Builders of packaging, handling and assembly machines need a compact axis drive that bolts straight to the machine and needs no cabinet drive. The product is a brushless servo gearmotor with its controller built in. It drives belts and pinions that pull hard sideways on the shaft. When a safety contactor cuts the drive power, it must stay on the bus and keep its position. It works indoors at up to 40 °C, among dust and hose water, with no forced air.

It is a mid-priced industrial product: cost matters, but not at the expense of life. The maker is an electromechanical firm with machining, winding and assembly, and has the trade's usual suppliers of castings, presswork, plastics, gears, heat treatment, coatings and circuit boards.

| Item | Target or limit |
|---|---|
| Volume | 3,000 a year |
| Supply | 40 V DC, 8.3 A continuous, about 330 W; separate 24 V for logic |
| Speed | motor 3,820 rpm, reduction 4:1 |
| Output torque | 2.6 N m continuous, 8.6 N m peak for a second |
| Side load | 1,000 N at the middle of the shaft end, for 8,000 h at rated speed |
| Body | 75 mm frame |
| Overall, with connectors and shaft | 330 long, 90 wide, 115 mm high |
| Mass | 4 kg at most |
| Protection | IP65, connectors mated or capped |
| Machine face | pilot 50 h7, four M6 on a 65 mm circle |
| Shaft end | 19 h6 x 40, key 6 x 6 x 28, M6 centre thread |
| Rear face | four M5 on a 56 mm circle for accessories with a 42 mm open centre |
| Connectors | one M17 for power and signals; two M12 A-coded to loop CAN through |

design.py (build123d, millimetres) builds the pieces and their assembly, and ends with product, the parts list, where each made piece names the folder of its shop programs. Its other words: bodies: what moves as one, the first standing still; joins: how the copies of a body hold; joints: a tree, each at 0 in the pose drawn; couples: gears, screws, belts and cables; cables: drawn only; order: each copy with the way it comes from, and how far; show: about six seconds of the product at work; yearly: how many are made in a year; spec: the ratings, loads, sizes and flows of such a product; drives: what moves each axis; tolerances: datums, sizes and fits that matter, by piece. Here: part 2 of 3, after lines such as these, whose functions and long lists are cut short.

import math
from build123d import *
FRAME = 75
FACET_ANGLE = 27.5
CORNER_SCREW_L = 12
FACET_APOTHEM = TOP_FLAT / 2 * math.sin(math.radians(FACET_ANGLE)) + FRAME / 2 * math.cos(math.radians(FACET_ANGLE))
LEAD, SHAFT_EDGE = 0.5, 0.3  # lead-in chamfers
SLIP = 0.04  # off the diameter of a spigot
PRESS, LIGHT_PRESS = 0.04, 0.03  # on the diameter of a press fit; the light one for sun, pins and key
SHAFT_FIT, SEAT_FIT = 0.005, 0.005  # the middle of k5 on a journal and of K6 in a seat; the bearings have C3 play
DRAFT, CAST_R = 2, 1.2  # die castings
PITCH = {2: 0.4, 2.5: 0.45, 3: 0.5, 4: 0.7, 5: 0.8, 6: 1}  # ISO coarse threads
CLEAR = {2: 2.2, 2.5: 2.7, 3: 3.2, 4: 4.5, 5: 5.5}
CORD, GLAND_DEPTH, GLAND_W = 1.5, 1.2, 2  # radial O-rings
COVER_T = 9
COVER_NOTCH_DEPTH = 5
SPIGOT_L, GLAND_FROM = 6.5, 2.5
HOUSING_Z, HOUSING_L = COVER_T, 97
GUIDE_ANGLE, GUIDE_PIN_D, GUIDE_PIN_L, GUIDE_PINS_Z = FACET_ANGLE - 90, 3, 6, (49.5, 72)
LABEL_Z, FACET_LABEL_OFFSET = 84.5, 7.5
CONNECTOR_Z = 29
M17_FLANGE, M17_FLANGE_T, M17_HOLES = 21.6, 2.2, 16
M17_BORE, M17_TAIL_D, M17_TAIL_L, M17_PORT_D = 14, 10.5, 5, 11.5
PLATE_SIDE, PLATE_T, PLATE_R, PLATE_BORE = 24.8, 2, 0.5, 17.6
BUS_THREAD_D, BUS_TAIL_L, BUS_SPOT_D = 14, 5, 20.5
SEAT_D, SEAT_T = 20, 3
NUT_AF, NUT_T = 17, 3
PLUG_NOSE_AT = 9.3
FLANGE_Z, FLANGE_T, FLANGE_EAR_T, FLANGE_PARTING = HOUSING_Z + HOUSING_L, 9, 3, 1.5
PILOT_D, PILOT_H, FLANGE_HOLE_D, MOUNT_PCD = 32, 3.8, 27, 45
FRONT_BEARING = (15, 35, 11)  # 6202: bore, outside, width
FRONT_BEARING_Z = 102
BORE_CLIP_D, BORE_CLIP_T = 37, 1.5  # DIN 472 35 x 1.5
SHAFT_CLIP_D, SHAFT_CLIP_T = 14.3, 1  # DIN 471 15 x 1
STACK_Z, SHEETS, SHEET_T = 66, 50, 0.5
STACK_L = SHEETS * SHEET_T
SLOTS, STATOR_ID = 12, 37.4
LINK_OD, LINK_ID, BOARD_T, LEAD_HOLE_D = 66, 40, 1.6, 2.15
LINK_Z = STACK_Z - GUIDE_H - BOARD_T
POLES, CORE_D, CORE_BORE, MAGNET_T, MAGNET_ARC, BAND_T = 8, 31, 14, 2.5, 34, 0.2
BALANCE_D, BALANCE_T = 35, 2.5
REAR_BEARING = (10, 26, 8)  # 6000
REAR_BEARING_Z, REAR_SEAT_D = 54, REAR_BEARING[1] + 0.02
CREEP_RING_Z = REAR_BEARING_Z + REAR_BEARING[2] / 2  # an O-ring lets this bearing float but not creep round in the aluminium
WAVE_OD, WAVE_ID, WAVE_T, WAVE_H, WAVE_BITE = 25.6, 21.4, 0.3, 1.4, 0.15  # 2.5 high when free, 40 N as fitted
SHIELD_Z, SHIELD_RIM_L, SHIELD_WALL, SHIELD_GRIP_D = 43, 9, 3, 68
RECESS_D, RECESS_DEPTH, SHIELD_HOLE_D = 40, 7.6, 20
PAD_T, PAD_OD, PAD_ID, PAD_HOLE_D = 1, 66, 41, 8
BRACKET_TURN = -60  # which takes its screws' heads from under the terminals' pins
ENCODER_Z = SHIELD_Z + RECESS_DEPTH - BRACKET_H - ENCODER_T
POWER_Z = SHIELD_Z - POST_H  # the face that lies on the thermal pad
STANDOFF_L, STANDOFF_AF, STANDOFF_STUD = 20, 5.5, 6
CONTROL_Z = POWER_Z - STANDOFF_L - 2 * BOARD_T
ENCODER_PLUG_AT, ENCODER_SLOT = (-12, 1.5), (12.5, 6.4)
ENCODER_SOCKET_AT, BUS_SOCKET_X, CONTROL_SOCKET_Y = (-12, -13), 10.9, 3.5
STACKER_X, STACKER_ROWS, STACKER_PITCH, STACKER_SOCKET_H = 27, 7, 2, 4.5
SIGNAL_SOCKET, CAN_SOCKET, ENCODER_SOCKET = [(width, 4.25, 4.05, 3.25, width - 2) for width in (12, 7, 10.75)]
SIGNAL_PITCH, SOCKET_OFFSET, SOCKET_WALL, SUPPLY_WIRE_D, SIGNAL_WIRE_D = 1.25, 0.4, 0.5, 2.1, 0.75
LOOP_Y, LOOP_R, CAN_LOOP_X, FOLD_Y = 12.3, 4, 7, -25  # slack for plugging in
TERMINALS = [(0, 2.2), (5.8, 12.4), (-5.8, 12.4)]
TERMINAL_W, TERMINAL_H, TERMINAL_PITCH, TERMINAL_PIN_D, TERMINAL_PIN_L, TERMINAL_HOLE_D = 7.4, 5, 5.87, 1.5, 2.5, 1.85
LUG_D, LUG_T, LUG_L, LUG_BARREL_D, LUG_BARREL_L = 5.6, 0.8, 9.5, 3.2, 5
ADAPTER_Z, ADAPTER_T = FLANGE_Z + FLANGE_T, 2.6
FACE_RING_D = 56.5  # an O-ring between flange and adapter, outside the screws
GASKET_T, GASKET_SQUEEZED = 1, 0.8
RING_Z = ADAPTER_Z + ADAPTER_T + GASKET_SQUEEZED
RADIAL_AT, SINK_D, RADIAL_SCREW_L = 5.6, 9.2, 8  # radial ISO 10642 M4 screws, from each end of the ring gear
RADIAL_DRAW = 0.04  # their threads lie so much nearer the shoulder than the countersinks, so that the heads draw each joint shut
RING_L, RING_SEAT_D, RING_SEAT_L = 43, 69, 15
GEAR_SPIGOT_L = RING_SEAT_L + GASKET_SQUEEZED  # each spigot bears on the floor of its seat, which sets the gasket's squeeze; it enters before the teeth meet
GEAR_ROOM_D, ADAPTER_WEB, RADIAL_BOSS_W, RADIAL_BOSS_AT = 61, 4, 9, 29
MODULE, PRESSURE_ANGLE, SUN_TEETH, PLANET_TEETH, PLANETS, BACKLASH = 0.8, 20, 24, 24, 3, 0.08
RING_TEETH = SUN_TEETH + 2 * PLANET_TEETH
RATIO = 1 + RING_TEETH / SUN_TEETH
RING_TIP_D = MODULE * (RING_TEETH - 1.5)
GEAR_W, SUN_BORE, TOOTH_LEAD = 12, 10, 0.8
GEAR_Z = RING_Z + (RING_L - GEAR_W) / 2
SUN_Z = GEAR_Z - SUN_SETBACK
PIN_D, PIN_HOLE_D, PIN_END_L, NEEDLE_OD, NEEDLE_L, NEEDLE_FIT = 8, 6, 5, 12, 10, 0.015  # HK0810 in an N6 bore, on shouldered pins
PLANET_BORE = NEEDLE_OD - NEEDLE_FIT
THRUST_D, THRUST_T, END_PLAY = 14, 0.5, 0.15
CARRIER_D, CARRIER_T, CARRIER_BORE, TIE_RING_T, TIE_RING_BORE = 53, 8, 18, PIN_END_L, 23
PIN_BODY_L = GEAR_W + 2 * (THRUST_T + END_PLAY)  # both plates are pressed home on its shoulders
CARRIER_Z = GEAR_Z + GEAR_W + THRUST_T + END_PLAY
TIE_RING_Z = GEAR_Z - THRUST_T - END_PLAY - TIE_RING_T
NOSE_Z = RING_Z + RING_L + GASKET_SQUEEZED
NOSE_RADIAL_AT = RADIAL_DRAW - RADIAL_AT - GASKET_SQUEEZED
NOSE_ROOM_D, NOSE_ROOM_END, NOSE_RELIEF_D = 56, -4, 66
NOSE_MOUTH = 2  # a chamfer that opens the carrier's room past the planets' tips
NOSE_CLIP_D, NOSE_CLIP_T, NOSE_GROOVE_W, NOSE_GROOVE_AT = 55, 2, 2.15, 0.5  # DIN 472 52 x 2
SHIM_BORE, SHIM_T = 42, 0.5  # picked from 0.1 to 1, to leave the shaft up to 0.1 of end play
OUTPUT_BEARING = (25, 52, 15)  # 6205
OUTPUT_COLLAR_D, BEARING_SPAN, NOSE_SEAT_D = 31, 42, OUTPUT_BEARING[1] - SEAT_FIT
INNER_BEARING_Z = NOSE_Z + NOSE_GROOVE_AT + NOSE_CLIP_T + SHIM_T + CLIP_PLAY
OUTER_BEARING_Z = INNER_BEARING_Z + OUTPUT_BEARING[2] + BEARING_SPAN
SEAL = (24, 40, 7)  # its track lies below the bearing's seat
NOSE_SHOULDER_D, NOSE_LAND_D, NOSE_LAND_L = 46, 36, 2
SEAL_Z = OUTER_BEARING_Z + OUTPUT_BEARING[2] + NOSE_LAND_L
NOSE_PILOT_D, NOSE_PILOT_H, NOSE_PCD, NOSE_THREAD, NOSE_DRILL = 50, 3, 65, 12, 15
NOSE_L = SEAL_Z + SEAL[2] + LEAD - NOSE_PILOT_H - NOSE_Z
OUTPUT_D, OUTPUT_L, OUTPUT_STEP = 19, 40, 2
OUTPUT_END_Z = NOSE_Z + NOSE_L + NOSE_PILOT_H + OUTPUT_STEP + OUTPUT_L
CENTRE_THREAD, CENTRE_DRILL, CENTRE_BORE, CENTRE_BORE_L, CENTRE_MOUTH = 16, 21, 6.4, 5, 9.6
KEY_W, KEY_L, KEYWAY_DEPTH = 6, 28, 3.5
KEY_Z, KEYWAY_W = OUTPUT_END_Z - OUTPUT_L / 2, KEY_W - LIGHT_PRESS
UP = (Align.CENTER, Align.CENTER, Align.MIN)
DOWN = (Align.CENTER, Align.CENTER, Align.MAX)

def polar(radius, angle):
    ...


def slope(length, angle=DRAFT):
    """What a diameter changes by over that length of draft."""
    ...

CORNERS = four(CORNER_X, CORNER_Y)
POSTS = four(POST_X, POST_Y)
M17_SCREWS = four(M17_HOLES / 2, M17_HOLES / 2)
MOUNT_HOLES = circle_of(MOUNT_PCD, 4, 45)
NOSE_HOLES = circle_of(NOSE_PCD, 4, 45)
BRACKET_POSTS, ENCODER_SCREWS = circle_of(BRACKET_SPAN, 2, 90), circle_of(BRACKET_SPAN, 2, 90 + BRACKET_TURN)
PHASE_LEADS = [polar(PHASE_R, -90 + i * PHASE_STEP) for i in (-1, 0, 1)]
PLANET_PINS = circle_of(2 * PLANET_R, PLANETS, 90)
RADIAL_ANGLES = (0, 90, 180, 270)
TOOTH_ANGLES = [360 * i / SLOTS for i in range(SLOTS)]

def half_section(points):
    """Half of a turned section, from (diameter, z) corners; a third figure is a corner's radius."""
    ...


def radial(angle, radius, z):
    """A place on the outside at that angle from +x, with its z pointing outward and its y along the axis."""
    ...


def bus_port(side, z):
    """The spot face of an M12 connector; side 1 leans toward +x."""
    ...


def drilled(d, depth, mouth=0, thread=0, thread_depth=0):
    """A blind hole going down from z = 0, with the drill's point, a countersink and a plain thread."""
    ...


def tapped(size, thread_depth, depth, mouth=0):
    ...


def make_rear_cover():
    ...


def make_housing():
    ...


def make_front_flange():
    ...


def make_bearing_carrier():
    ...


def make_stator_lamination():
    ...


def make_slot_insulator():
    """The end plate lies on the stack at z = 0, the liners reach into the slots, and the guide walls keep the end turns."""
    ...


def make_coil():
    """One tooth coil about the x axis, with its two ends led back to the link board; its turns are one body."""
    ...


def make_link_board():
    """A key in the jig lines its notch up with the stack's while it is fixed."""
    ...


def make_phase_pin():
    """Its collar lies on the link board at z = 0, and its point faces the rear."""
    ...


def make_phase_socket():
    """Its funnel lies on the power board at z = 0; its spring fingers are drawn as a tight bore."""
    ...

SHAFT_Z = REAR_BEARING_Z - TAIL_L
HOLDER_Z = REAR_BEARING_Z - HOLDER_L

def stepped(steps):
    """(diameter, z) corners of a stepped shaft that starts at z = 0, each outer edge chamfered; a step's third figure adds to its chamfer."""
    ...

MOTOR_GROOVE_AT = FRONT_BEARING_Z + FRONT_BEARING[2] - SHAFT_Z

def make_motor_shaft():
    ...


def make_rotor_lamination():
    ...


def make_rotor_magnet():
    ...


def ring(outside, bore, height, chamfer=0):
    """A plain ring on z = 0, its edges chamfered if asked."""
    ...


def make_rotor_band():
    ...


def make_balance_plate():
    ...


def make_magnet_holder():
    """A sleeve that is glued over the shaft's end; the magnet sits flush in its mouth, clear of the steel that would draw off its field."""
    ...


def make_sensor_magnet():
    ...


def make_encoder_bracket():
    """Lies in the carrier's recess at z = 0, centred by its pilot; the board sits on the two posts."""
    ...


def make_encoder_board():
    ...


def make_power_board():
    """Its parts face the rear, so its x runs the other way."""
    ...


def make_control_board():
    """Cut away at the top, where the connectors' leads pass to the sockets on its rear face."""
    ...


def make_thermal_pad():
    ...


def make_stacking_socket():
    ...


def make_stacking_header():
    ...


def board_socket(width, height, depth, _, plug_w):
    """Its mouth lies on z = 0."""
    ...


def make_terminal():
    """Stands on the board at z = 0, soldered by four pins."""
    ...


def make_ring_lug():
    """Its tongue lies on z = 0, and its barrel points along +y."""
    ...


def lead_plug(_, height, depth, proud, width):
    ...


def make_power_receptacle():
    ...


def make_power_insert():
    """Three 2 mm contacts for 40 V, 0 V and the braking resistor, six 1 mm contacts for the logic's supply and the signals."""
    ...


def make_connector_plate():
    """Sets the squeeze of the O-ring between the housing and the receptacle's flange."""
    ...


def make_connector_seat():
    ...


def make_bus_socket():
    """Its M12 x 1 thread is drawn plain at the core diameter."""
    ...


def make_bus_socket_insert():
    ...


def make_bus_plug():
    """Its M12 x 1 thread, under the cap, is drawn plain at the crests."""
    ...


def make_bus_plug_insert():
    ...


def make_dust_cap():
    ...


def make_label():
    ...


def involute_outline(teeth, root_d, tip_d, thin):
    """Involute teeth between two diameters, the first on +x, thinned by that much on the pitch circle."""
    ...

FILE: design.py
def spur_gear(teeth, bore):
    tip = MODULE * (teeth + 2)
    with BuildPart() as gear:
        extrude(involute_outline(teeth, MODULE * (teeth - 2.5), tip, BACKLASH), GEAR_W)
        for end, way in ((0, 1), (GEAR_W, -1)):  # lead-in on the teeth
            revolve(half_section([(tip - 2 * TOOTH_LEAD, end), (tip + 2, end), (tip + 2, end + way * (TOOTH_LEAD + 1))]), Axis.Z, mode=Mode.SUBTRACT)
        revolve(half_section([(0, 0), (bore + 2 * LEAD, 0), (bore, LEAD), (bore, GEAR_W - LEAD), (bore + 2 * LEAD, GEAR_W), (0, GEAR_W)]), Axis.Z, mode=Mode.SUBTRACT)
    return gear.part


def make_sun_gear():
    return spur_gear(SUN_TEETH, SUN_BORE)


def make_planet_gear():
    return spur_gear(PLANET_TEETH, PLANET_BORE)


def ring_gear_spaces():
    """What the broach takes out of the ring gear, with a tooth of the ring on +x."""
    return involute_outline(RING_TEETH, RING_TIP_D, MODULE * (RING_TEETH + 2.5), -BACKLASH).rotate(Axis.Z, 180 / RING_TEETH)


def make_ring_gear():
    """The gearbox's shell, the same from both ends."""
    with BuildPart() as gear:
        Cylinder(FRAME / 2, RING_L, align=UP)
        chamfer(gear.edges().filter_by(GeomType.CIRCLE), 0.3)
        extrude(ring_gear_spaces(), RING_L, mode=Mode.SUBTRACT)
        with Locations(Pos(0, 0, 0), Pos(0, 0, RING_L) * Rot(180, 0, 0)):
            add(ring_gear_seat(), mode=Mode.SUBTRACT)
        with Locations(*[radial(a, FRAME / 2, z) for a in RADIAL_ANGLES for z in (RADIAL_AT, RING_L - RADIAL_AT)]):
            CounterSinkHole(CLEAR[4] / 2, SINK_D / 2, FRAME - RING_SEAT_D, 90)
    return gear.part


def ring_gear_bore():
    """(diameter, z) corners of a seat, its floor and the lead-in on the teeth."""
    return [(RING_SEAT_D + 2 * LEAD, 0), (RING_SEAT_D, LEAD), (RING_SEAT_D, RING_SEAT_L), (RING_TIP_D + 2 * TOOTH_LEAD, RING_SEAT_L), (RING_TIP_D - 0.3, RING_SEAT_L + TOOTH_LEAD + 0.15)]


def ring_gear_seat():
    bore = ring_gear_bore()
    with BuildPart() as seat:
        revolve(half_section([(0, 0), *bore, (0, bore[-1][1])]), Axis.Z)
    return seat.part


def make_gasket():
    """As cut; it is squeezed by a fifth when the spigot meets the floor of its seat."""
    return ring(FRAME, RING_SEAT_D, GASKET_T)


def gear_spigot(root, way):
    """(diameter, z) corners from the outside of a gearbox end piece, over its shoulder, to the end of its spigot."""
    d = RING_SEAT_D - SLIP
    return [(FRAME, root), (d, root), (d, root + way * (GEAR_SPIGOT_L - LEAD)), (d - 2 * LEAD, root + way * GEAR_SPIGOT_L)]


def radial_bosses(z):
    """Pads inside a spigot that lengthen the radial screws' threads."""
    depth = GEAR_ROOM_D / 2 + 2.5 - RADIAL_BOSS_AT
    with BuildSketch(Plane.XY.offset(z)) as bosses:
        with PolarLocations(RADIAL_BOSS_AT + depth / 2, len(RADIAL_ANGLES)):
            RectangleRounded(depth, RADIAL_BOSS_W, 1.5)
    return bosses.sketch


ADAPTER_RADIAL_AT = RING_Z + RADIAL_AT - RADIAL_DRAW - ADAPTER_Z


def adapter_blank(outside, bore):
    """The cup and its pads, within those (diameter, z) corners of its outside and its bore."""
    end = outside[-1][1]
    with BuildPart() as adapter:
        revolve(half_section([*outside, (GEAR_ROOM_D + slope(end - ADAPTER_WEB), end), (GEAR_ROOM_D, ADAPTER_WEB, CAST_R), *bore]), Axis.Z)
        extrude(radial_bosses(ADAPTER_WEB), ADAPTER_T + GASKET_SQUEEZED + 2 * RADIAL_AT - ADAPTER_WEB, taper=DRAFT)
    return adapter.part


def make_gearbox_adapter():
    with BuildPart() as adapter:
        add(adapter_blank([(PILOT_D + 2 * LEAD, 0), (FRAME, 0), *gear_spigot(ADAPTER_T, 1)], [(PILOT_D, ADAPTER_WEB), (PILOT_D, LEAD)]))
        add(ring(FACE_RING_D + GLAND_W, FACE_RING_D - GLAND_W, GLAND_DEPTH), mode=Mode.SUBTRACT)
        with Locations(*MOUNT_HOLES):
            Hole(CLEAR[5] / 2)
        with Locations(*[radial(a, FRAME / 2, ADAPTER_RADIAL_AT) for a in RADIAL_ANGLES]):
            Hole(4 / 2, FRAME / 2 - RADIAL_BOSS_AT + 1)
    return adapter.part


def carrier_plate(thickness, bore):
    with BuildPart() as plate:
        add(ring(CARRIER_D, bore, thickness, LEAD))
        with Locations(*[(*at, thickness) for at in PLANET_PINS]):
            CounterSinkHole(PIN_HOLE_D / 2, PIN_HOLE_D / 2 + SHAFT_EDGE, counter_sink_angle=90)
    return plate.part


def make_planet_carrier():
    return carrier_plate(CARRIER_T, CARRIER_BORE)


def make_carrier_ring():
    """Ties the free ends of the planet pins."""
    return carrier_plate(TIE_RING_T, TIE_RING_BORE)


def planet_pin_steps():
    end = PIN_HOLE_D + LIGHT_PRESS
    return [(end, PIN_END_L), (PIN_D, PIN_END_L + PIN_BODY_L), (end, 2 * PIN_END_L + PIN_BODY_L)]


def make_planet_pin():
    steps = planet_pin_steps()
    with BuildPart() as pin:
        revolve(half_section([(0, 0), *stepped(steps), (0, steps[-1][1])]), Axis.Z)
    return pin.part


def output_shaft_steps():
    """(diameter, end) of each step from the rear: carrier, neck, bearing, collar, bearing, seal, free end."""
    seat, width = OUTPUT_BEARING[0] + SHAFT_FIT, OUTPUT_BEARING[2]
    steps = [(CARRIER_BORE + PRESS, CARRIER_Z + CARRIER_T), (SEAL[0], INNER_BEARING_Z), (seat, INNER_BEARING_Z + width), (OUTPUT_COLLAR_D, OUTER_BEARING_Z),
             (seat, OUTER_BEARING_Z + width), (SEAL[0], OUTPUT_END_Z - OUTPUT_L), (OUTPUT_D, OUTPUT_END_Z)]
    return [(d, z - CARRIER_Z) for d, z in steps]


def centre_hole():
    """The 60 degree cone and the counterbore, going down from z = 0."""
    cone = (CENTRE_MOUTH - CENTRE_BORE) / 2 / math.tan(math.radians(30))
    with BuildPart() as hole:
        add(drilled(6 - PITCH[6], CENTRE_DRILL, 0, 6, CENTRE_THREAD))
        add(drilled(CENTRE_BORE, CENTRE_BORE_L))
        Cone(CENTRE_BORE / 2, CENTRE_MOUTH / 2, cone, align=DOWN)
    return hole.part


def make_output_shaft():
    steps = output_shaft_steps()
    with BuildPart() as shaft:
        revolve(half_section([(0, 0), *stepped(steps), (0, steps[-1][1])]), Axis.Z)
        with Locations((0, 0, steps[-1][1])):
            add(centre_hole(), mode=Mode.SUBTRACT)
        with BuildSketch(Plane(radial(90, OUTPUT_D / 2, KEY_Z - CARRIER_Z))):
            SlotOverall(KEY_L, KEYWAY_W, rotation=90)
        extrude(amount=-KEYWAY_DEPTH, mode=Mode.SUBTRACT)
    return shaft.part


NOSE_RELIEF = (INNER_BEARING_Z + OUTPUT_BEARING[2] + 1 - NOSE_Z, OUTER_BEARING_Z - 1 - NOSE_Z)


def nose_bore():
    """(diameter, z) corners from the rear: the carrier's room with its mouth, one seat for both bearings, their shoulder, the land and the seal's seat."""
    seat, shoulder, end = NOSE_SEAT_D, OUTER_BEARING_Z + OUTPUT_BEARING[2] - NOSE_Z, NOSE_L + NOSE_PILOT_H
    return [(NOSE_ROOM_D + 2 * NOSE_MOUTH, -GEAR_SPIGOT_L), (NOSE_ROOM_D, NOSE_MOUTH - GEAR_SPIGOT_L), (NOSE_ROOM_D, NOSE_ROOM_END),
            (seat + 2 * LEAD, NOSE_ROOM_END), (seat, NOSE_ROOM_END + LEAD), (seat, shoulder),
            (NOSE_SHOULDER_D, shoulder), (NOSE_SHOULDER_D, shoulder + LEAD), (NOSE_LAND_D, shoulder + LEAD), (NOSE_LAND_D, SEAL_Z - NOSE_Z),
            (SEAL[1], SEAL_Z - NOSE_Z), (SEAL[1], end - 2 * LEAD), (SEAL[1] + 2 * LEAD, end)]


def nose_face():
    d = NOSE_PILOT_D
    return [(d - 2 * LEAD, NOSE_L + NOSE_PILOT_H), (d, NOSE_L + NOSE_PILOT_H - LEAD), (d, NOSE_L), (FRAME - 2 * LEAD, NOSE_L), (FRAME, NOSE_L - LEAD)]


def make_output_housing():
    seat, (start, end) = NOSE_SEAT_D, NOSE_RELIEF
    with BuildPart() as nose:
        revolve(half_section([*nose_bore(), *nose_face(), *gear_spigot(0, -1)]), Axis.Z)
        revolve(half_section([(0, start), (NOSE_RELIEF_D, start), (NOSE_RELIEF_D, end), (seat + 2 * LEAD, end), (seat, end + LEAD), (0, end + LEAD)]), Axis.Z, mode=Mode.SUBTRACT)
        with Locations((0, 0, NOSE_GROOVE_AT)):
            Cylinder(NOSE_CLIP_D / 2, NOSE_GROOVE_W, align=UP, mode=Mode.SUBTRACT)
        with Locations(*[(*at, NOSE_L) for at in NOSE_HOLES]):
            add(tapped(6, NOSE_THREAD, NOSE_DRILL), mode=Mode.SUBTRACT)
        with Locations(*[radial(a, FRAME / 2, NOSE_RADIAL_AT) for a in RADIAL_ANGLES]):
            Hole(4 / 2, (FRAME - NOSE_ROOM_D) / 2 + 1)
    return nose.part


# ---------------------------------------------------------------- standard parts

def shank(d, length):
    return [(0, -length), (0.78 * d, -length), (d, 0.11 * d - length)]


def pan_head(d, length, head_d, head_h):
    with BuildPart() as screw:
        with BuildSketch(Plane.XZ):
            with BuildLine():
                Polyline([(x / 2, z) for x, z in [(0.55 * head_d, head_h), (0, head_h), *shank(d, length), (d, 0), (head_d, 0), (head_d, 0.45 * head_h)]])
                RadiusArc((head_d / 2, 0.45 * head_h), (0.275 * head_d, head_h), -0.32 * head_d)
            make_face()
        revolve(axis=Axis.Z)
    return screw.part


def make_corner_screw():
    """ISO 14583 M4 with a T20 recess."""
    head_h = 3.1
    with BuildPart() as screw:
        add(pan_head(4, CORNER_SCREW_L, 8, head_h))
        with BuildSketch(Plane.XY.offset(head_h)) as recess:
            Circle(3.95 / 2)
            with PolarLocations(2.15, 6):
                Circle(0.75, mode=Mode.SUBTRACT)
            fillet(recess.vertices(), 0.2)
        extrude(amount=-1.7, mode=Mode.SUBTRACT)
    return screw.part


def cross_screw(d, length, head_d, head_h):
    """ISO 7045."""
    with BuildPart() as screw:
        add(pan_head(d, length, head_d, head_h))
        with Locations((0, 0, head_h)):
            with PolarLocations(0, 2, 0, 180):
                Box(0.5 * head_d, 0.12 * head_d, 1.2 * head_h, mode=Mode.SUBTRACT)
    return screw.part


def socket_screw(d, length, head, key):
    """A screw with that (diameter, z) head and a hexagon socket."""
    with BuildPart() as screw:
        revolve(half_section([*shank(d, length), *head, (0, head[-1][1])]), Axis.Z)
        with BuildSketch(Plane.XY.offset(head[-1][1])):
            RegularPolygon(key / 2, 6, major_radius=False)
        extrude(amount=-0.5 * d, mode=Mode.SUBTRACT)
    return screw.part


def cap_screw(d, length, head_d, key):
    """ISO 4762."""
    return socket_screw(d, length, [(d, 0), (head_d, 0), (head_d, 0.9 * d), (0.9 * head_d, d)], key)


def make_radial_screw():
    """ISO 10642 M4."""
    return socket_screw(4, RADIAL_SCREW_L, [(4, -2.48), (8.96, 0)], 2.5)


def make_lock_nut():
    with BuildPart() as nut:
        with BuildSketch():
            RegularPolygon(NUT_AF / 2, 6, major_radius=False)
        extrude(amount=NUT_T)
        revolve(half_section([(BUS_THREAD_D, 0), (NUT_AF, 0), (NUT_AF + 3, 0.8), (NUT_AF + 3, NUT_T - 0.8), (NUT_AF, NUT_T), (BUS_THREAD_D, NUT_T)]), Axis.Z, mode=Mode.INTERSECT)
    return nut.part


def make_standoff():
    with BuildPart() as standoff:
        with BuildSketch():
            RegularPolygon(STANDOFF_AF / 2, 6, major_radius=False)
        extrude(amount=STANDOFF_L)
        Cylinder(3 / 2, STANDOFF_STUD, align=DOWN)
        with Locations((0, 0, STANDOFF_L)):
            Hole(3 / 2, STANDOFF_STUD)
    return standoff.part


def o_ring(bore, cord):
    with BuildPart() as seal:
        Torus((bore + cord) / 2, cord / 2)
    return seal.part


def inner_ring(bore, outside, width):
    section = outside - bore
    with BuildPart() as race:
        add(ring(bore + 0.32 * section, bore, width, 0.3))
        with Locations((0, 0, width / 2)):
            Torus((bore + outside) / 4, 0.14 * section + 0.02, mode=Mode.SUBTRACT)
    return race.part


def outer_ring(bore, outside, width):
    """With its balls, their cage and its two seals as one body."""
    section = outside - bore
    with BuildPart() as race:
        add(ring(outside, outside - 0.32 * section, width, 0.3))
        with Locations((0, 0, 0.4), (0, 0, width - 0.9)):
            add(ring(outside - 0.25 * section, bore + 0.32 * section + 0.2, 0.5))
        with Locations((0, 0, width / 2)):
            with PolarLocations((bore + outside) / 4, round(3.5 * (bore + outside) / section)):
                Sphere(0.14 * section)
        with Locations((0, 0, 0.35 * width)):
            add(ring(outside - 0.39 * section, bore + 0.39 * section, 0.3 * width))
    return race.part


def circlip(groove_d, thickness, width, lug, gap, way):
    """DIN 471 on a shaft (way 1) or DIN 472 in a bore (way -1), as it sits in its groove."""
    r = groove_d / 2
    eye = r + way * lug / 2
    turn = math.degrees(math.asin((gap + lug) / 2 / eye))
    with BuildPart() as clip:
        with BuildSketch():
            Circle(r)
            with Locations((0, way * 0.2 * width)):
                Circle(r + way * 0.8 * width, mode=Mode.ADD if way > 0 else Mode.SUBTRACT)
            with Locations(*[polar(eye - way * 0.3, -90 + side * turn) for side in (-1, 1)]):
                Circle(lug / 2)
                Circle(lug / 5, mode=Mode.SUBTRACT)
            Circle(r, mode=Mode.SUBTRACT if way > 0 else Mode.INTERSECT)
            Rectangle(gap + 0.2, groove_d, align=(Align.CENTER, Align.MAX), mode=Mode.SUBTRACT)
        extrude(amount=thickness)
    return clip.part


def make_wave_spring():
    """Drawn a little higher than the room that it presses in."""
    wave = (WAVE_H + 2 * WAVE_BITE - WAVE_T) / 2
    rims = [Edge.make_spline([(*polar(d / 2, a), wave + wave * math.cos(math.radians(3 * a))) for a in range(0, 360, 10)], periodic=True) for d in (WAVE_ID, WAVE_OD)]
    with BuildPart() as spring:
        extrude(Face.make_surface_from_curves(*rims), amount=WAVE_T, dir=(0, 0, 1))
    return spring.part


def make_shaft_seal():
    """Rotary shaft seal with a dust lip; its air side lies on z = 0."""
    shaft, outside, width = SEAL
    case = [(outside - 1, 0), (outside, 0.7), (outside, width - 0.7), (outside - 1, width), (outside - 4, width), (outside - 4, 2)]
    lips = [(4.2, 2), (3.5, 3), (5, 4.4), (5, 6.2), (3.2, 6.6), (0, 5), (2.9, 2), (0, 0.7), (0, 0.3), (3, 0)]
    with BuildPart() as seal:
        revolve(half_section(case + [(shaft + d, z) for d, z in lips]), Axis.Z)
    return seal.part


def make_needle_cup():
    """A drawn cup is a little oversize until its bore closes it."""
    with BuildPart() as cup:
        add(ring(NEEDLE_OD + NEEDLE_FIT, PIN_D + 0.6, NEEDLE_L, 0.15))
        with Locations((0, 0, NEEDLE_L / 2)):
            Cylinder(NEEDLE_OD / 2 - 0.5, NEEDLE_L - 1, mode=Mode.SUBTRACT)
    return cup.part


def make_needle_cage():
    """Fifteen needles between two rims, whose bore is the needles' inner circle."""
    needle, rim, inner = 1.46, 0.5, PIN_D + 0.02
    with BuildPart() as cage:
        with Locations((0, 0, 0.6), (0, 0, NEEDLE_L - 0.6 - rim)):
            add(ring(inner + 2 * needle - 0.4, inner, rim))
        with Locations((0, 0, NEEDLE_L / 2)):
            with PolarLocations((inner + needle + 0.02) / 2, 15):
                Cylinder(needle / 2, NEEDLE_L - 2)
    return cage.part


def make_guide_pin():
    with BuildPart() as pin:
        Cylinder(GUIDE_PIN_D / 2, GUIDE_PIN_L, align=UP)
        chamfer(pin.edges().filter_by(GeomType.CIRCLE), SHAFT_EDGE)
    return pin.part


def make_key():
    with BuildPart() as key:
        with BuildSketch():
            SlotOverall(KEY_L, KEY_W, rotation=90)
        extrude(amount=KEY_W)
    return key.part


# ---------------------------------------------------------------- assembly

MOTOR = Plane(origin=(0, 0, FRAME / 2), x_dir=(-1, 0, 0), z_dir=(0, 1, 0)).location  # it lies on its bottom flat, the rear toward -y
FLIP = Rot(0, 180, 0)
CLOCK = Rot(0, 0, GUIDE_ANGLE)  # the stator's notch at the guide pins
GUIDE_PINS = [MOTOR * radial(GUIDE_ANGLE, FACET_APOTHEM - GUIDE_PIN_L, z) for z in GUIDE_PINS_Z]
POWER_PORT = MOTOR * radial(90, FRAME / 2, CONNECTOR_Z)
SOCKET_PORT, PLUG_PORT = MOTOR * bus_port(1, CONNECTOR_Z), MOTOR * bus_port(-1, CONNECTOR_Z)
RADIAL_SCREWS = [MOTOR * radial(a, FRAME / 2 - (SINK_D - 8.96) / 2, RING_Z + z) for z in (RADIAL_AT, RING_L - RADIAL_AT) for a in RADIAL_ANGLES]
FACET_LABEL = MOTOR * radial(90 + FACET_ANGLE, FACET_APOTHEM, LABEL_Z) * Pos(FACET_LABEL_OFFSET, 0)


def at(z, xy=(0, 0)):
    return MOTOR * Pos(*xy, z)


def rear_jack(z, xy):
    """The mouth of a socket that stands on the rear face of a board."""
    return at(z - SIGNAL_SOCKET[2], xy) * Rot(180, 0, 0) * Pos(0, SOCKET_OFFSET)


CONTROL_FACE = CONTROL_Z + BOARD_T
TERMINAL_FEET = [at(POWER_Z) * FLIP * Pos(*xy, BOARD_T) for xy in TERMINALS]
SIGNAL_JACK, *CAN_JACKS = [rear_jack(CONTROL_Z, (side * BUS_SOCKET_X, CONTROL_SOCKET_Y)) for side in (0, 1, -1)]
ENCODER_JACKS = [rear_jack(ENCODER_Z, ENCODER_PLUG_AT), at(CONTROL_FACE + ENCODER_SOCKET[2], ENCODER_SOCKET_AT) * Pos(0, SOCKET_OFFSET)]


if __name__ == "__main__":
    stator_lamination, rotor_lamination, insulator, coil = make_stator_lamination(), make_rotor_lamination(), make_slot_insulator(), make_coil()
    magnet, balance_plate, planet, label = make_rotor_magnet(), make_balance_plate(), make_planet_gear(), make_label()
    corner_screw, radial_screw, standoff, pin = make_corner_screw(), make_radial_screw(), make_standoff(), make_planet_pin()
    board_screw, terminal_screw, encoder_screw = cross_screw(3, 6, 5.6, 2.4), cross_screw(3, 5, 5.6, 2.4), cross_screw(2, 10, 4, 1.6)
    receptacle_screw, adapter_screw = cap_screw(2.5, 8, 4.5, 2), cap_screw(5, 12, 8.5, 4)
    seat, lock_nut, seat_o_ring = make_connector_seat(), make_lock_nut(), o_ring(BUS_THREAD_D, CORD)
    needle_cup, needle_cage, thrust_washer = make_needle_cup(), make_needle_cage(), ring(THRUST_D, PIN_D + 0.05, THRUST_T)
    can_socket, can_plug, encoder_socket, encoder_plug = board_socket(*CAN_SOCKET), lead_plug(*CAN_SOCKET), board_socket(*ENCODER_SOCKET), lead_plug(*ENCODER_SOCKET)
    output_inner, output_outer, gasket = inner_ring(*OUTPUT_BEARING), outer_ring(*OUTPUT_BEARING), make_gasket()
    guide_pin, phase_pin, phase_socket, terminal, lug = make_guide_pin(), make_phase_pin(), make_phase_socket(), make_terminal(), make_ring_lug()
    assembly = Compound(children=[
        at(HOUSING_Z) * make_housing(),  # Housing-1
        *[place * guide_pin for place in GUIDE_PINS],  # Guide pin
        at(0) * make_rear_cover(),  # Rear cover-1
        at(COVER_T + GLAND_FROM + GLAND_W / 2) * o_ring(67.5, CORD),  # Cover O-ring-1
        at(FLANGE_Z) * make_front_flange(),  # Front flange-1
        at(FLANGE_Z - GLAND_FROM - GLAND_W / 2) * o_ring(64.5, CORD),  # Flange O-ring-1
        *[place * corner_screw for xy in CORNERS for place in (at(COVER_NOTCH_DEPTH, xy) * FLIP, at(FLANGE_Z + FLANGE_EAR_T, xy))],  # Corner screw
        MOTOR * radial(90, FRAME / 2, LABEL_Z) * label,  # Label-1
        FACET_LABEL * label,  # Label-2

        *[at(STACK_Z + i * SHEET_T) * CLOCK * stator_lamination for i in range(SHEETS)],  # Stator lamination
        at(STACK_Z) * CLOCK * insulator,  # Slot insulator-1
        at(STACK_Z + STACK_L) * CLOCK * FLIP * insulator,  # Slot insulator-2
        *[at(STACK_Z + STACK_L / 2) * CLOCK * Rot(0, 0, a) * coil for a in TOOTH_ANGLES],  # Stator coil
        at(LINK_Z) * CLOCK * make_link_board(),  # Link board-1
        *[at(LINK_Z, xy) * phase_pin for xy in PHASE_LEADS],  # Phase pin
        at(SHAFT_Z) * make_motor_shaft(),  # Motor shaft-1
        *[at(STACK_Z + i * SHEET_T) * rotor_lamination for i in range(SHEETS)],  # Rotor lamination
        *[at(STACK_Z) * Rot(0, 0, 360 * i / POLES - MAGNET_ARC / 2) * magnet for i in range(POLES)],  # Rotor magnet
        at(STACK_Z) * make_rotor_band(),  # Rotor band-1
        *[at(z) * balance_plate for z in (STACK_Z - BALANCE_T, STACK_Z + STACK_L)],  # Balance plate
        at(FRONT_BEARING_Z) * inner_ring(*FRONT_BEARING),  # Front bearing inner ring-1
        at(FRONT_BEARING_Z) * outer_ring(*FRONT_BEARING),  # Front bearing outer ring-1
        at(FRONT_BEARING_Z - BORE_CLIP_T) * circlip(BORE_CLIP_D, BORE_CLIP_T, 3.4, 5.4, 6.8, -1),  # Bore circlip-1
        at(SHAFT_Z + MOTOR_GROOVE_AT) * circlip(SHAFT_CLIP_D, SHAFT_CLIP_T, 2.2, 3.6, 3.3, 1),  # Motor shaft circlip-1
        at(REAR_BEARING_Z) * inner_ring(*REAR_BEARING),  # Rear bearing inner ring-1
        at(REAR_BEARING_Z) * outer_ring(*REAR_BEARING),  # Rear bearing outer ring-1
        at(REAR_BEARING_Z - WAVE_H - WAVE_BITE) * make_wave_spring(),  # Wave spring-1
        at(SHIELD_Z) * make_bearing_carrier(),  # Bearing carrier-1
        at(CREEP_RING_Z) * o_ring(25.5, CORD),  # Bearing O-ring-1
        at(HOLDER_Z) * make_magnet_holder(),  # Magnet holder-1
        at(HOLDER_Z) * make_sensor_magnet(),  # Encoder magnet-1
        at(SHIELD_Z + RECESS_DEPTH) * Rot(0, 0, BRACKET_TURN) * make_encoder_bracket(),  # Encoder bracket-1
        at(ENCODER_Z) * make_encoder_board(),  # Encoder board-1
        *[at(ENCODER_Z, xy) * FLIP * encoder_screw for xy in ENCODER_SCREWS],  # Encoder screw
        at(SHIELD_Z - PAD_T) * make_thermal_pad(),  # Thermal pad-1
        at(POWER_Z) * FLIP * make_power_board(),  # Power board-1
        at(POWER_Z - BOARD_T, (STACKER_X, 0)) * FLIP * make_stacking_socket(),  # Stacking socket-1
        *[at(POWER_Z - BOARD_T, xy) * FLIP * standoff for xy in POSTS],  # Standoff
        at(CONTROL_Z) * make_control_board(),  # Control board-1
        at(CONTROL_Z + BOARD_T, (STACKER_X, 0)) * make_stacking_header(),  # Stacking header-1
        *[at(CONTROL_Z, xy) * FLIP * board_screw for xy in POSTS],  # Board screw
        *[at(POWER_Z, xy) * phase_socket for xy in PHASE_LEADS],  # Phase socket
        *[foot * terminal for foot in TERMINAL_FEET],  # Supply terminal
        *[foot * Pos(0, 0, TERMINAL_H) * lug for foot in TERMINAL_FEET],  # Ring lug
        *[foot * Pos(0, 0, TERMINAL_H + LUG_T) * terminal_screw for foot in TERMINAL_FEET],  # Terminal screw
        SIGNAL_JACK * board_socket(*SIGNAL_SOCKET),  # Signal socket-1
        SIGNAL_JACK * lead_plug(*SIGNAL_SOCKET),  # Signal plug-1
        *[jack * can_socket for jack in CAN_JACKS],  # CAN socket
        *[jack * can_plug for jack in CAN_JACKS],  # CAN plug
        *[jack * encoder_socket for jack in ENCODER_JACKS],  # Encoder socket
        *[jack * encoder_plug for jack in ENCODER_JACKS],  # Encoder plug
        POWER_PORT * make_connector_plate(),  # Connector plate-1
        POWER_PORT * Pos(0, 0, PLATE_T / 2) * o_ring(12, 2.5),  # Receptacle O-ring-1
        POWER_PORT * Pos(0, 0, PLATE_T) * make_power_receptacle(),  # Power receptacle-1
        POWER_PORT * Pos(0, 0, PLATE_T) * make_power_insert(),  # Power receptacle insert-1
        *[POWER_PORT * Pos(*xy, PLATE_T + M17_FLANGE_T) * receptacle_screw for xy in M17_SCREWS],  # Receptacle screw
        *[port * seat for port in (SOCKET_PORT, PLUG_PORT)],  # Connector seat
        *[port * Pos(0, 0, GLAND_DEPTH / 2) * seat_o_ring for port in (SOCKET_PORT, PLUG_PORT)],  # Seat O-ring
        *[port * Pos(0, 0, SEAT_T) * lock_nut for port in (SOCKET_PORT, PLUG_PORT)],  # Lock nut
        SOCKET_PORT * make_bus_socket(),  # Bus socket-1
        SOCKET_PORT * make_bus_socket_insert(),  # Bus socket insert-1
        PLUG_PORT * make_bus_plug(),  # Bus plug-1
        PLUG_PORT * make_bus_plug_insert(),  # Bus plug insert-1
        PLUG_PORT * Pos(0, 0, PLUG_NOSE_AT) * make_dust_cap(),  # Dust cap-1
        at(ADAPTER_Z) * make_gearbox_adapter(),  # Gearbox adapter-1
        *[at(ADAPTER_Z + ADAPTER_WEB, xy) * adapter_screw for xy in MOUNT_HOLES],  # Adapter screw
        at(ADAPTER_Z + GLAND_DEPTH / 2) * o_ring(FACE_RING_D - CORD, CORD),  # Adapter O-ring-1
        *[at(z - (GASKET_T + GASKET_SQUEEZED) / 2) * gasket for z in (RING_Z, NOSE_Z)],  # Gasket
        at(RING_Z) * make_ring_gear(),  # Ring gear-1
        *[place * radial_screw for place in RADIAL_SCREWS],  # Radial screw
        at(SUN_Z) * make_sun_gear(),  # Sun gear-1
        *[at(GEAR_Z, xy) * Rot(0, 0, 180 / PLANET_TEETH) * planet for xy in PLANET_PINS],  # Planet gear
        *[at(GEAR_Z + (GEAR_W - NEEDLE_L) / 2, xy) * needle_cup for xy in PLANET_PINS],  # Needle bearing cup
        *[at(GEAR_Z + (GEAR_W - NEEDLE_L) / 2, xy) * needle_cage for xy in PLANET_PINS],  # Needle bearing needles
        *[at(z, xy) * thrust_washer for z in (TIE_RING_Z + TIE_RING_T, CARRIER_Z - THRUST_T) for xy in PLANET_PINS],  # Thrust washer
        *[at(TIE_RING_Z, xy) * pin for xy in PLANET_PINS],  # Planet pin
        at(TIE_RING_Z) * make_carrier_ring(),  # Carrier ring-1
        at(CARRIER_Z + CARRIER_T) * FLIP * make_planet_carrier(),  # Planet carrier-1
        at(CARRIER_Z) * make_output_shaft(),  # Output shaft-1
        at(NOSE_Z) * make_output_housing(),  # Output housing-1
        *[at(z) * output_inner for z in (INNER_BEARING_Z, OUTER_BEARING_Z)],  # Output bearing inner ring
        *[at(z) * output_outer for z in (INNER_BEARING_Z, OUTER_BEARING_Z)],  # Output bearing outer ring
        at(NOSE_Z + NOSE_GROOVE_AT + NOSE_CLIP_T) * ring(OUTPUT_BEARING[1] - 0.1, SHIM_BORE, SHIM_T),  # Bearing shim-1
        at(NOSE_Z + NOSE_GROOVE_AT) * circlip(NOSE_CLIP_D, NOSE_CLIP_T, 4.7, 6.7, 7.6, -1),  # Output circlip-1
        at(SEAL_Z + SEAL[2]) * FLIP * make_shaft_seal(),  # Shaft seal-1
        MOTOR * radial(90, OUTPUT_D / 2 - KEYWAY_DEPTH, KEY_Z) * make_key(),  # Parallel key-1
    ])


# ---------------------------------------------------------------- product

def copies(name, count, first=1):
    return [f"{name}-{i}" for i in range(first, first + count)]


def point(x, y, z):
    """A point of the motor's frame in the product's."""
    return [-x, z, FRAME / 2 + y]


def outward(place):
    return [round(v, 4) for v in Plane(place).z_dir]


def put(names, way=None, travel=30, **more):
    step = {"put": [names] if isinstance(names, str) else names, **more}
    return {**step, "from": way, "travel": travel} if way else step


def thread(d, pitch, start, end, male=True, xy=(0, 0)):
    return {"male": male, "d": d, "pitch": pitch, "from": [*xy, start], "to": [*xy, end]}


def made(folder, material, finish, **more):
    return {"folder": folder, "material": material, "finish": finish, **more}


def bought(name, material, finish, grams, **more):
    return {"bought": name, "material": material, "finish": finish, "grams": grams, **more}


def band(size, d, z, **more):
    """A tolerance on the round face of that diameter, as drawn, at z."""
    return {"at": [d / 2, 0, z], "size": size, "ra": 0.8, **more}


def flat(within, d, z):
    """A tolerance on the place of the flat face that lies at that diameter and z."""
    return {"at": [d / 2, 0, z], "place": within}


def fits(*features, datums=()):
    """Datums are (diameter, z): the face that the piece seats on, then its register."""
    return {"general": "ISO 2768-mK", "features": list(features), **({"datums": [[d / 2, 0, z] for d, z in datums]} if datums else {})}


def lead(d, colour, *places):
    """A wire through those places, along the z of each."""
    return {"d": d, "finish": f"{colour} rubber", "through": [["frame", [round(v, 2) for v in place.position], outward(place)] for place in places]}


def heading(place, way):
    return MOTOR * Plane(origin=place, z_dir=way).location


def control_way(jack, x, through, tail):
    """From a plug on the control board's rear face, in a loop within the cover's boss, through the board's notch and up to its connector."""
    start = jack * Pos(x, 0, SIGNAL_SOCKET[3])
    (x0, y0, z0), (x1, y1, z1) = [(MOTOR.inverse() * place).position for place in (start, tail)]
    slant = math.hypot(through + x - x0, LOOP_Y - y0)
    return [start, heading(((x0 + through + x) / 2, (y0 + LOOP_Y) / 2, z0 - slant / 2), (through + x - x0, LOOP_Y - y0, 0)),
            heading((through + x, LOOP_Y, z0), (0, 0, 1)), heading((through + x, LOOP_Y, z1 - LOOP_R), (0, 0, 1)),
            heading((through + x + LOOP_R * (x1 - through - x) / (y1 - LOOP_Y), LOOP_Y + LOOP_R, z1), (x1 - through - x, y1 - LOOP_Y, 0)), tail]


def encoder_way(x):
    """Folded between the boards, so that it is plugged in with the control board held before the housing's mouth."""
    start, end = ENCODER_JACKS[0] * Pos(x, 0, ENCODER_SOCKET[3]), ENCODER_JACKS[1] * Pos(x, 0, ENCODER_SOCKET[3]) * FLIP
    (across, y0, z0), (_, y1, z1) = [(MOTOR.inverse() * place).position for place in (start, end)]
    r = (z0 - z1) / 4
    fold = [(y0 - r, z0 - r, (0, -1, 0)), (FOLD_Y, z0 - r, (0, -1, 0)), (FOLD_Y - r, (z0 + z1) / 2, (0, 0, -1)), (FOLD_Y, z1 + r, (0, 1, 0)), (y1 - r, z1 + r, (0, 1, 0))]
    return [start, *[heading((across, y, z), way) for y, z, way in fold], end]


def row(count, pitch):
    return [(i - (count - 1) / 2) * pitch for i in range(count)]


REAR, FRONT, TOP = [0, -1, 0], [0, 1, 0], [0, 0, 1]
STATOR_SHEETS, ROTOR_SHEETS = copies("Stator lamination", SHEETS), copies("Rotor lamination", SHEETS)
COILS, MAGNETS = copies("Stator coil", SLOTS), copies("Rotor magnet", POLES)
CONTROL_SOCKETS = ["Signal socket-1", *copies("CAN socket", 2), "Encoder socket-2"]
PLANET_NUMBERS, PHASE_NUMBERS = range(1, PLANETS + 1), range(1, len(PHASE_LEADS) + 1)
LUG_ENDS = [foot * Pos(0, LUG_L, TERMINAL_H + LUG_BARREL_D / 2 + 0.1) * Rot(-90, 0, 0) for foot in TERMINAL_FEET]
BUS_THREAD = [thread(BUS_THREAD_D, 1, -BUS_TAIL_L, SEAT_T + NUT_T)]
BUS_PORT_THREADS = [{"male": False, "d": BUS_THREAD_D, "pitch": 1, **{end: list((bus_port(side, CONNECTOR_Z - HOUSING_Z) * Pos(0, 0, z)).position) for end, z in (("from", 0), ("to", -BUS_TAIL_L))}} for side in (1, -1)]
M17, M12_SOCKET, M12_PLUG = "M17 flange receptacle, 3 power and 6 signal pins, 250 V, 20 A", "M12 A panel socket, 5 poles, 60 V, 4 A", "M12 A panel plug, 5 poles, 60 V, 4 A"
NEEDLE_BEARING = "needle roller bearing HK0810"
BALL_BEARINGS = {"Front bearing": (6202, FRONT_BEARING, 12, 33), "Rear bearing": (6000, REAR_BEARING, 5, 14), "Output bearing": (6205, OUTPUT_BEARING, 36, 92)}  # size, and grams of each ring
POWER_TAIL = POWER_PORT * Pos(0, 0, PLATE_T - M17_TAIL_L) * Rot(0, 0, 180)
BUS_TAILS = [port * Pos(0, 0, -BUS_TAIL_L) * Rot(0, 0, 180) for port in (SOCKET_PORT, PLUG_PORT)]
SPIGOT_LANDS = (GLAND_FROM / 2, SPIGOT_L - 2 * LEAD)
MOTOR_RPM, MOTOR_RATED, MOTOR_PEAK, EFFICIENCY = 3820, 0.7, 2.3, 0.93  # N m at 8.3 A and at 28 A
OUTPUT_PEAK = round(MOTOR_PEAK * RATIO * EFFICIENCY, 1)

product = {
    "name": "Brushless servo gearmotor 75 x 25 with built-in controller",
    "yearly": 3000,
    "pieces": {
        "Housing": made("housing", "aluminium 6063-T6", "black anodised", threads=BUS_PORT_THREADS),
        "Rear cover": made("rear_cover", "aluminium 6061-T6", "aluminium"),
        "Front flange": made("front_flange", "aluminium A380", "cast aluminium"),
        "Bearing carrier": made("bearing_carrier", "aluminium A380", "cast aluminium"),
        "Stator lamination": made("stator_lamination", "electrical steel M400-50A", "steel"),
        "Slot insulator": made("slot_insulator", "PA6-GF30 V0", "#e6dfc8 plastic"),
        "Link board": made("link_board", "FR4", "green"),
        "Motor shaft": made("motor_shaft", "alloy steel 42CrMo4", "bright steel"),
        "Rotor lamination": made("rotor_lamination", "electrical steel M400-50A", "steel"),
        "Balance plate": made("balance_plate", "brass C360", "brass"),
        "Magnet holder": made("magnet_holder", "aluminium 6061-T6", "aluminium"),
        "Encoder bracket": made("encoder_bracket", "PA6-GF30 V0", "black plastic"),
        "Encoder board": made("encoder_board", "FR4", "green"),
        "Power board": made("power_board", "FR4", "green"),
        "Control board": made("control_board", "FR4", "green"),
        "Thermal pad": made("thermal_pad", "silicone", "#7fa6c8 rubber"),
        "Connector plate": made("connector_plate", "aluminium 5052-H32", "aluminium"),
        "Connector seat": made("connector_seat", "aluminium 6061-T6", "aluminium"),
        "Dust cap": made("dust_cap", "LDPE", "#e8cf1c plastic"),
        "Label": made("label", "PET", "white plastic"),
        "Gearbox adapter": made("gearbox_adapter", "aluminium A380", "cast aluminium"),
        "Gasket": made("gasket", "rubber NBR", "black rubber"),
        "Ring gear": made("ring_gear", "alloy steel 42CrMo4", "zinc steel"),
        "Sun gear": made("sun_gear", "case-hardening steel 16MnCr5", "steel"),
        "Planet gear": made("planet_gear", "case-hardening steel 16MnCr5", "steel"),
        "Planet carrier": made("planet_carrier", "steel C45", "steel"),
        "Carrier ring": made("carrier_ring", "steel C45", "steel"),
        "Output shaft": made("output_shaft", "alloy steel 42CrMo4", "bright steel"),
        "Planet pin": made("planet_pin", "bearing steel 100Cr6", "bright steel"),
        "Output housing": made("output_housing", "aluminium 6061-T6", "aluminium"),
        "Stator coil": bought("enamelled copper winding wire 0.475, class F, 65 turns", "copper", "copper", 7.9),
        "Rotor magnet": bought("NdFeB arc magnet N38SH 36 x 31 x 25, 34 degrees", "neodymium", "nickel", 4.65),
        "Rotor band": bought("glass fibre banding tape 25 x 0.2, epoxy cured", "glass fibre", "#d9c98a plastic", 1.1),
        "Encoder magnet": bought("encoder magnet 6 x 2.5, NdFeB, magnetised across", "neodymium", "nickel", 0.5),
        **{f"{name} {side} ring": bought(f"deep groove ball bearing {number} 2RS C3, {' x '.join(map(str, size))}", "bearing steel 100Cr6", "bright steel", grams)
           for name, (number, size, *masses) in BALL_BEARINGS.items() for side, grams in zip(("inner", "outer"), masses)},
        "Needle bearing cup": bought(NEEDLE_BEARING, "case-hardened sheet steel", "bright steel", 1.65),
        "Needle bearing needles": bought(NEEDLE_BEARING, "bearing steel 100Cr6 needles in a steel cage", "bright steel", 1.35),
        "Guide pin": {"bought": "ISO2338 3x6", "finish": "stainless steel"},
        "Bearing shim": bought("shim ring 42 x 52 x 0.5, steel, DIN 988", "spring steel", "bright steel", 2.9),
        "Thrust washer": bought("shim ring 8 x 14 x 0.5, steel, DIN 988", "spring steel", "bright steel", 0.4),
        "Wave spring": bought("wave spring washer for bearing 6000, 25.6 x 21.4 x 0.3, 40 N", "spring steel", "bright steel", 0.37, flexible=True),
        "Bore circlip": bought("bore circlip DIN 472 35 x 1.5, groove 37 x 1.6", "spring steel", "blackened spring steel", 3.3, flexible=True),
        "Motor shaft circlip": bought("shaft circlip DIN 471 15 x 1, groove 14.3 x 1.1", "spring steel", "blackened spring steel", 0.7, flexible=True),
        "Output circlip": bought("bore circlip DIN 472 52 x 2, groove 55 x 2.15", "spring steel", "blackened spring steel", 8.2, flexible=True),
        "Shaft seal": bought("rotary shaft seal 24 x 40 x 7, type AS, nbr", "rubber", "black rubber", 10),
        "Parallel key": bought("key DIN 6885 form A, 6 x 6 x 28", "steel C45", "bright steel", 7.55),
        "Cover O-ring": {"bought": "ORING 67.5x1.5"},
        "Flange O-ring": {"bought": "ORING 64.5x1.5"},
        "Bearing O-ring": {"bought": "ORING 25.5x1.5"},
        "Adapter O-ring": {"bought": "ORING 55x1.5"},
        "Receptacle O-ring": {"bought": "ORING 12x2.5"},
        "Seat O-ring": {"bought": "ORING 14x1.5"},
        "Corner screw": bought("six-lobe pan head screw ISO 14583 M4 x 12, 8.8, with thread lock", "steel", "zinc steel", 2.1, threads=[thread(4, PITCH[4], 0, -CORNER_SCREW_L)]),
        "Radial screw": {"bought": "ISO10642 M4x8", "finish": "zinc steel"},
        "Adapter screw": {"bought": "ISO4762 M5x12", "finish": "zinc steel"},
        "Receptacle screw": {"bought": "ISO4762 M2.5x8", "finish": "zinc steel"},
        "Board screw": {"bought": "ISO7045 M3x6", "finish": "zinc steel"},
        "Encoder screw": {"bought": "ISO7045 M2x10", "finish": "zinc steel"},
        "Standoff": bought("brass hexagon spacer M3 x 20 with a 6 mm stud", "brass", "brass", 4.45,
                           threads=[thread(3, PITCH[3], -0.75, -STANDOFF_STUD), thread(3, PITCH[3], STANDOFF_L, STANDOFF_L - STANDOFF_STUD, False)]),
        "Stacking socket": bought("pin socket 2 x 7, 2 mm pitch, surface mount", "PBT", "black plastic", 0.5),
        "Stacking header": bought("board stacking header 2 x 7, 2 mm pitch, surface mount", "PBT", "black plastic", 0.9),
        "Phase pin": bought("contact pin 2 x 22 with collar for boards, gold-plated, 30 A", "brass", "gold", 0.6),
        "Phase socket": bought("contact socket for 2 mm pins, through the board, gold-plated, 30 A", "brass", "gold", 0.25),
        "Supply terminal": bought("screw terminal M3 for boards, four solder pins, tinned, 50 A", "brass", "tin", 2.1, threads=[thread(3, PITCH[3], TERMINAL_H, 0, False)]),
        "Ring lug": bought("ring terminal 1.5 mm2, M3, its barrel in heat-shrink sleeve", "copper", "tin", 0.4),
        "Terminal screw": {"bought": "ISO7045 M3x5", "finish": "zinc steel"},
        "Signal socket": bought("connector JST BM07B-GHS-TBT, 7 poles, 50 V, 1 A", "PA6", "#efe6cf plastic", 0.2),
        "Signal plug": bought("connector JST GHR-07V-S, 7 poles, 50 V, 1 A", "PBT", "white plastic", 0.25),
        "CAN socket": bought("connector JST BM03B-GHS-TBT, 3 poles, 50 V, 1 A", "PA6", "#efe6cf plastic", 0.12),
        "CAN plug": bought("connector JST GHR-03V-S, 3 poles, 50 V, 1 A", "PBT", "white plastic", 0.14),
        "Encoder socket": bought("connector JST BM06B-GHS-TBT, 6 poles, 50 V, 1 A", "PA6", "#efe6cf plastic", 0.18),
        "Encoder plug": bought("connector JST GHR-06V-S, 6 poles, 50 V, 1 A", "PBT", "white plastic", 0.22),
        "Power receptacle": bought(M17, "brass", "nickel", 20),
        "Power receptacle insert": bought(M17, "PA6", "black plastic", 6),
        "Bus socket": bought(M12_SOCKET, "brass", "nickel", 14, threads=BUS_THREAD),
        "Bus socket insert": bought(M12_SOCKET, "PA6", "black plastic", 2),
        "Bus plug": bought(M12_PLUG, "brass", "nickel", 16, threads=BUS_THREAD),
        "Bus plug insert": bought(M12_PLUG, "PA6", "black plastic", 2),
        "Lock nut": bought("connector lock nut M14 x 1, 17 across flats", "brass", "nickel", 2.4, threads=[thread(BUS_THREAD_D, 1, 0, NUT_T, False)]),
    },
    "bodies": {
        "frame": ["Housing-1"],
        "output": ["Output shaft-1", "Planet carrier-1", "Carrier ring-1", "Parallel key-1", *copies("Planet pin", PLANETS),
                   *copies("Thrust washer", 2 * PLANETS), *copies("Needle bearing needles", PLANETS), *copies("Output bearing inner ring", 2)],  # the needles roll by themselves
        "rotor": ["Motor shaft-1", *ROTOR_SHEETS, *MAGNETS, "Rotor band-1", *copies("Balance plate", 2), "Front bearing inner ring-1", "Rear bearing inner ring-1",
                  "Motor shaft circlip-1", "Magnet holder-1", "Encoder magnet-1", "Sun gear-1"],
        **{f"planet {i}": [f"Planet gear-{i}", f"Needle bearing cup-{i}"] for i in PLANET_NUMBERS},
    },
    "joins": [
        *[[a, b, "glue"] for sheets in (STATOR_SHEETS, ROTOR_SHEETS) for a, b in zip(sheets, sheets[1:])],  # bonding varnish
        *[[sheet, "Housing-1", "press"] for sheet in STATOR_SHEETS],  # shrunk in, as is the bearing carrier
        *[[sheet, "Motor shaft-1", "press"] for sheet in ROTOR_SHEETS],
        ["Slot insulator-1", STATOR_SHEETS[0], "glue"], ["Slot insulator-2", STATOR_SHEETS[-1], "glue"],  # impregnating resin
        *[[coil, f"Slot insulator-{i}", "glue"] for coil in COILS for i in (1, 2)],
        *[[coil, "Link board-1", "solder"] for coil in COILS],
        ["Link board-1", "Slot insulator-1", "glue"],
        # Each magnet is bonded to the edges of all fifty sheets as well, on 250 mm2
        *[[magnet, other, "glue"] for magnet in MAGNETS for other in ("Balance plate-1", "Balance plate-2", "Rotor band-1")],
        *[[name, "Motor shaft-1", "press"] for name in ("Balance plate-1", "Balance plate-2", "Front bearing inner ring-1", "Rear bearing inner ring-1", "Sun gear-1")],
        ["Magnet holder-1", "Motor shaft-1", "glue"], ["Encoder magnet-1", "Magnet holder-1", "glue"],
        ["Front bearing outer ring-1", "Front flange-1", "press"],
        *[[name, "Housing-1", "press"] for name in ("Bearing carrier-1", *copies("Guide pin", 2))],
        *[["Bearing O-ring-1", name, "press"] for name in ("Rear bearing outer ring-1", "Bearing carrier-1")],  # squeezed by a fifth between the two; the bearing can still slide along
        ["Stacking socket-1", "Power board-1", "solder"], ["Stacking header-1", "Control board-1", "solder"],
        *[[name, "Power board-1", "solder"] for name in (*copies("Supply terminal", 3), *copies("Phase socket", 3))], ["Encoder socket-1", "Encoder board-1", "solder"],
        *[[f"Phase pin-{i}", "Link board-1", "solder"] for i in PHASE_NUMBERS], *[[f"Phase pin-{i}", f"Phase socket-{i}", "press"] for i in PHASE_NUMBERS],
        *[[socket, "Control board-1", "solder"] for socket in CONTROL_SOCKETS],
        *[[socket.replace("socket", "plug"), socket, "press"] for socket in ("Encoder socket-1", *CONTROL_SOCKETS)],  # held by contacts and latches
        *[[f"{shell} insert-1", f"{shell}-1", "press"] for shell in ("Power receptacle", "Bus socket", "Bus plug")],  # fixed in by their maker
        ["Dust cap-1", "Bus plug-1", "press"],
        # All screws have thread lock. Those in through holes, head and thread, the guide pins and the M12 connectors are set in a sealant that lets go again
        *[[name, "Housing-1", "glue"] for name in (*copies("Receptacle screw", 4), "Bus socket-1", "Bus plug-1")],
        *[[name, "Ring gear-1", "glue"] for name in copies("Radial screw", 2 * len(RADIAL_ANGLES))],
        ["Label-1", "Housing-1", "glue"], ["Label-2", "Housing-1", "glue"],
        *[[f"Needle bearing cup-{i}", f"Planet gear-{i}", "press"] for i in PLANET_NUMBERS],
        *[[f"Planet pin-{i}", plate, "press"] for i in PLANET_NUMBERS for plate in ("Planet carrier-1", "Carrier ring-1")],
        *[[name, "Output shaft-1", "press"] for name in ("Planet carrier-1", "Parallel key-1", *copies("Output bearing inner ring", 2))],
        *[[name, "Output housing-1", "press"] for name in ("Shaft seal-1", *copies("Output bearing outer ring", 2))],  # the seal's rubber is 0.2 oversize when free
    ],
    "joints": [
        {"name": "output", "type": "hinge", "on": "frame", "moves": "output", "at": point(0, 0, OUTER_BEARING_Z), "axis": FRONT},
        {"name": "rotor", "type": "hinge", "on": "frame", "moves": "rotor", "at": point(0, 0, FRONT_BEARING_Z), "axis": FRONT},
        *[{"name": f"planet {i}", "type": "hinge", "on": "output", "moves": f"planet {i}", "at": point(*xy, GEAR_Z + GEAR_W / 2), "axis": FRONT} for i, xy in zip(PLANET_NUMBERS, PLANET_PINS)],
    ],
    "couples": [
        *[{"follows": f"planet {i}", "drive": "output", "ratio": -RING_TEETH / PLANET_TEETH, "between": [f"Planet gear-{i}", "Ring gear-1"]} for i in PLANET_NUMBERS],
        {"follows": "rotor", "drive": "output", "ratio": RATIO, "between": ["Sun gear-1", "Planet gear-1"]},
    ],
    "drives": [{"joint": "output", "by": ["Stator coil-1", "Rotor magnet-1"], "rated": round(MOTOR_RATED * RATIO * EFFICIENCY, 1),
                "peak": OUTPUT_PEAK, "speed": MOTOR_RPM * 6 / RATIO, "brake": False}],
    # Rails
    #   40 V, 8.3 A lasting and 28 A for a second: the cabinet's safety low-voltage supply, with its fuse and stop contactor; M17 receptacle, 1.5 mm2 leads, screw terminals of the power board
    #   0 V: one contact and one lead serve motor and logic alike, so no motor current finds a way through a signal contact; the contactor cuts only the 40 V
    #   Braking resistor, 3.3 ohm, 14 A: outside, from the third power contact to the 40 V on the motor's side of the contactor. The power board's chopper switches it in at 48 V, with or without the logic
    #   12 V, 0.1 A and 3.3 V, 10 mA: made from the 40 V on the power board, for gate drivers, chopper and current amplifiers
    #   24 V (20.4 to 28.8), 0.3 A: the cabinet's logic supply, fused there at 1 A; M17 receptacle, signal lead, control board, and back by the stacking header. It stays on when the contactor cuts the drive
    #   3.3 V, 0.2 A: made from the 24 V on the control board, for processor, store, CAN transceiver and encoder
    # Motor: three half bridges on the power board; three pins of the link board pass through the bearing carrier and plug into it
    # Encoder: the processor's SPI; six wires through the power board's slot
    # Shunts, bus voltage and thermistor: the processor's analogue inputs; the stacking header, which also brings the six gate signals. The current is folded back from 95 C at the bridge
    # Four inputs (enable, limits, home; on from 18 to 30 V) and the fault output: the signal lead. CAN: three wires from each M12 connector, its ground tied on by 2.2 kilohm. It has no brake and no fan
    "cables": [
        *[lead(SUPPLY_WIRE_D, colour, end, POWER_TAIL * Pos(x, -3)) for colour, end, x in zip(("black", "red", "orange"), LUG_ENDS, (0, -2.6, 2.6))],
        *[lead(SIGNAL_WIRE_D, "grey", *control_way(SIGNAL_JACK, x, 0, POWER_TAIL * Pos(x, 2.5))) for pole, x in enumerate(row(7, SIGNAL_PITCH), 1) if pole != 2],
        *[lead(SIGNAL_WIRE_D, colour, *control_way(jack, x, side * CAN_LOOP_X, tail * Pos(x, 2)))
          for side, jack, tail in zip((1, -1), CAN_JACKS, BUS_TAILS) for colour, x in zip(("white", "blue", "black"), row(3, SIGNAL_PITCH))],
        *[lead(SIGNAL_WIRE_D, "grey", *encoder_way(x)) for x in row(6, SIGNAL_PITCH)],
    ],
    # Plugs and lugs come on their leads, through their connectors' ports; the encoder's is plugged with the controller held before the mouth
    # Both cores are stacked and bonded in their dies, and are handled as packs
    "order": [
        {"group": "link", "steps": [put("Link board-1"), put(copies("Phase pin", 3), REAR)]},
        {"group": "stator", "steps": [
            put(STATOR_SHEETS[0]), *[put(sheet, FRONT, 5) for sheet in STATOR_SHEETS[1:]],
            put("Slot insulator-1", REAR), put("Slot insulator-2", FRONT), put(COILS, in_place="wound"), put("@link", REAR)]},
        {"group": "rotor core", "steps": [put(ROTOR_SHEETS[0]), *[put(sheet, FRONT, 5) for sheet in ROTOR_SHEETS[1:]]]},
        {"group": "rotor", "steps": [
            put("Motor shaft-1"), put("Balance plate-2", REAR, 50), put("@rotor core", REAR, 50),
            put(MAGNETS, REAR), put("Balance plate-1", REAR), put("Rotor band-1", in_place="wound")]},
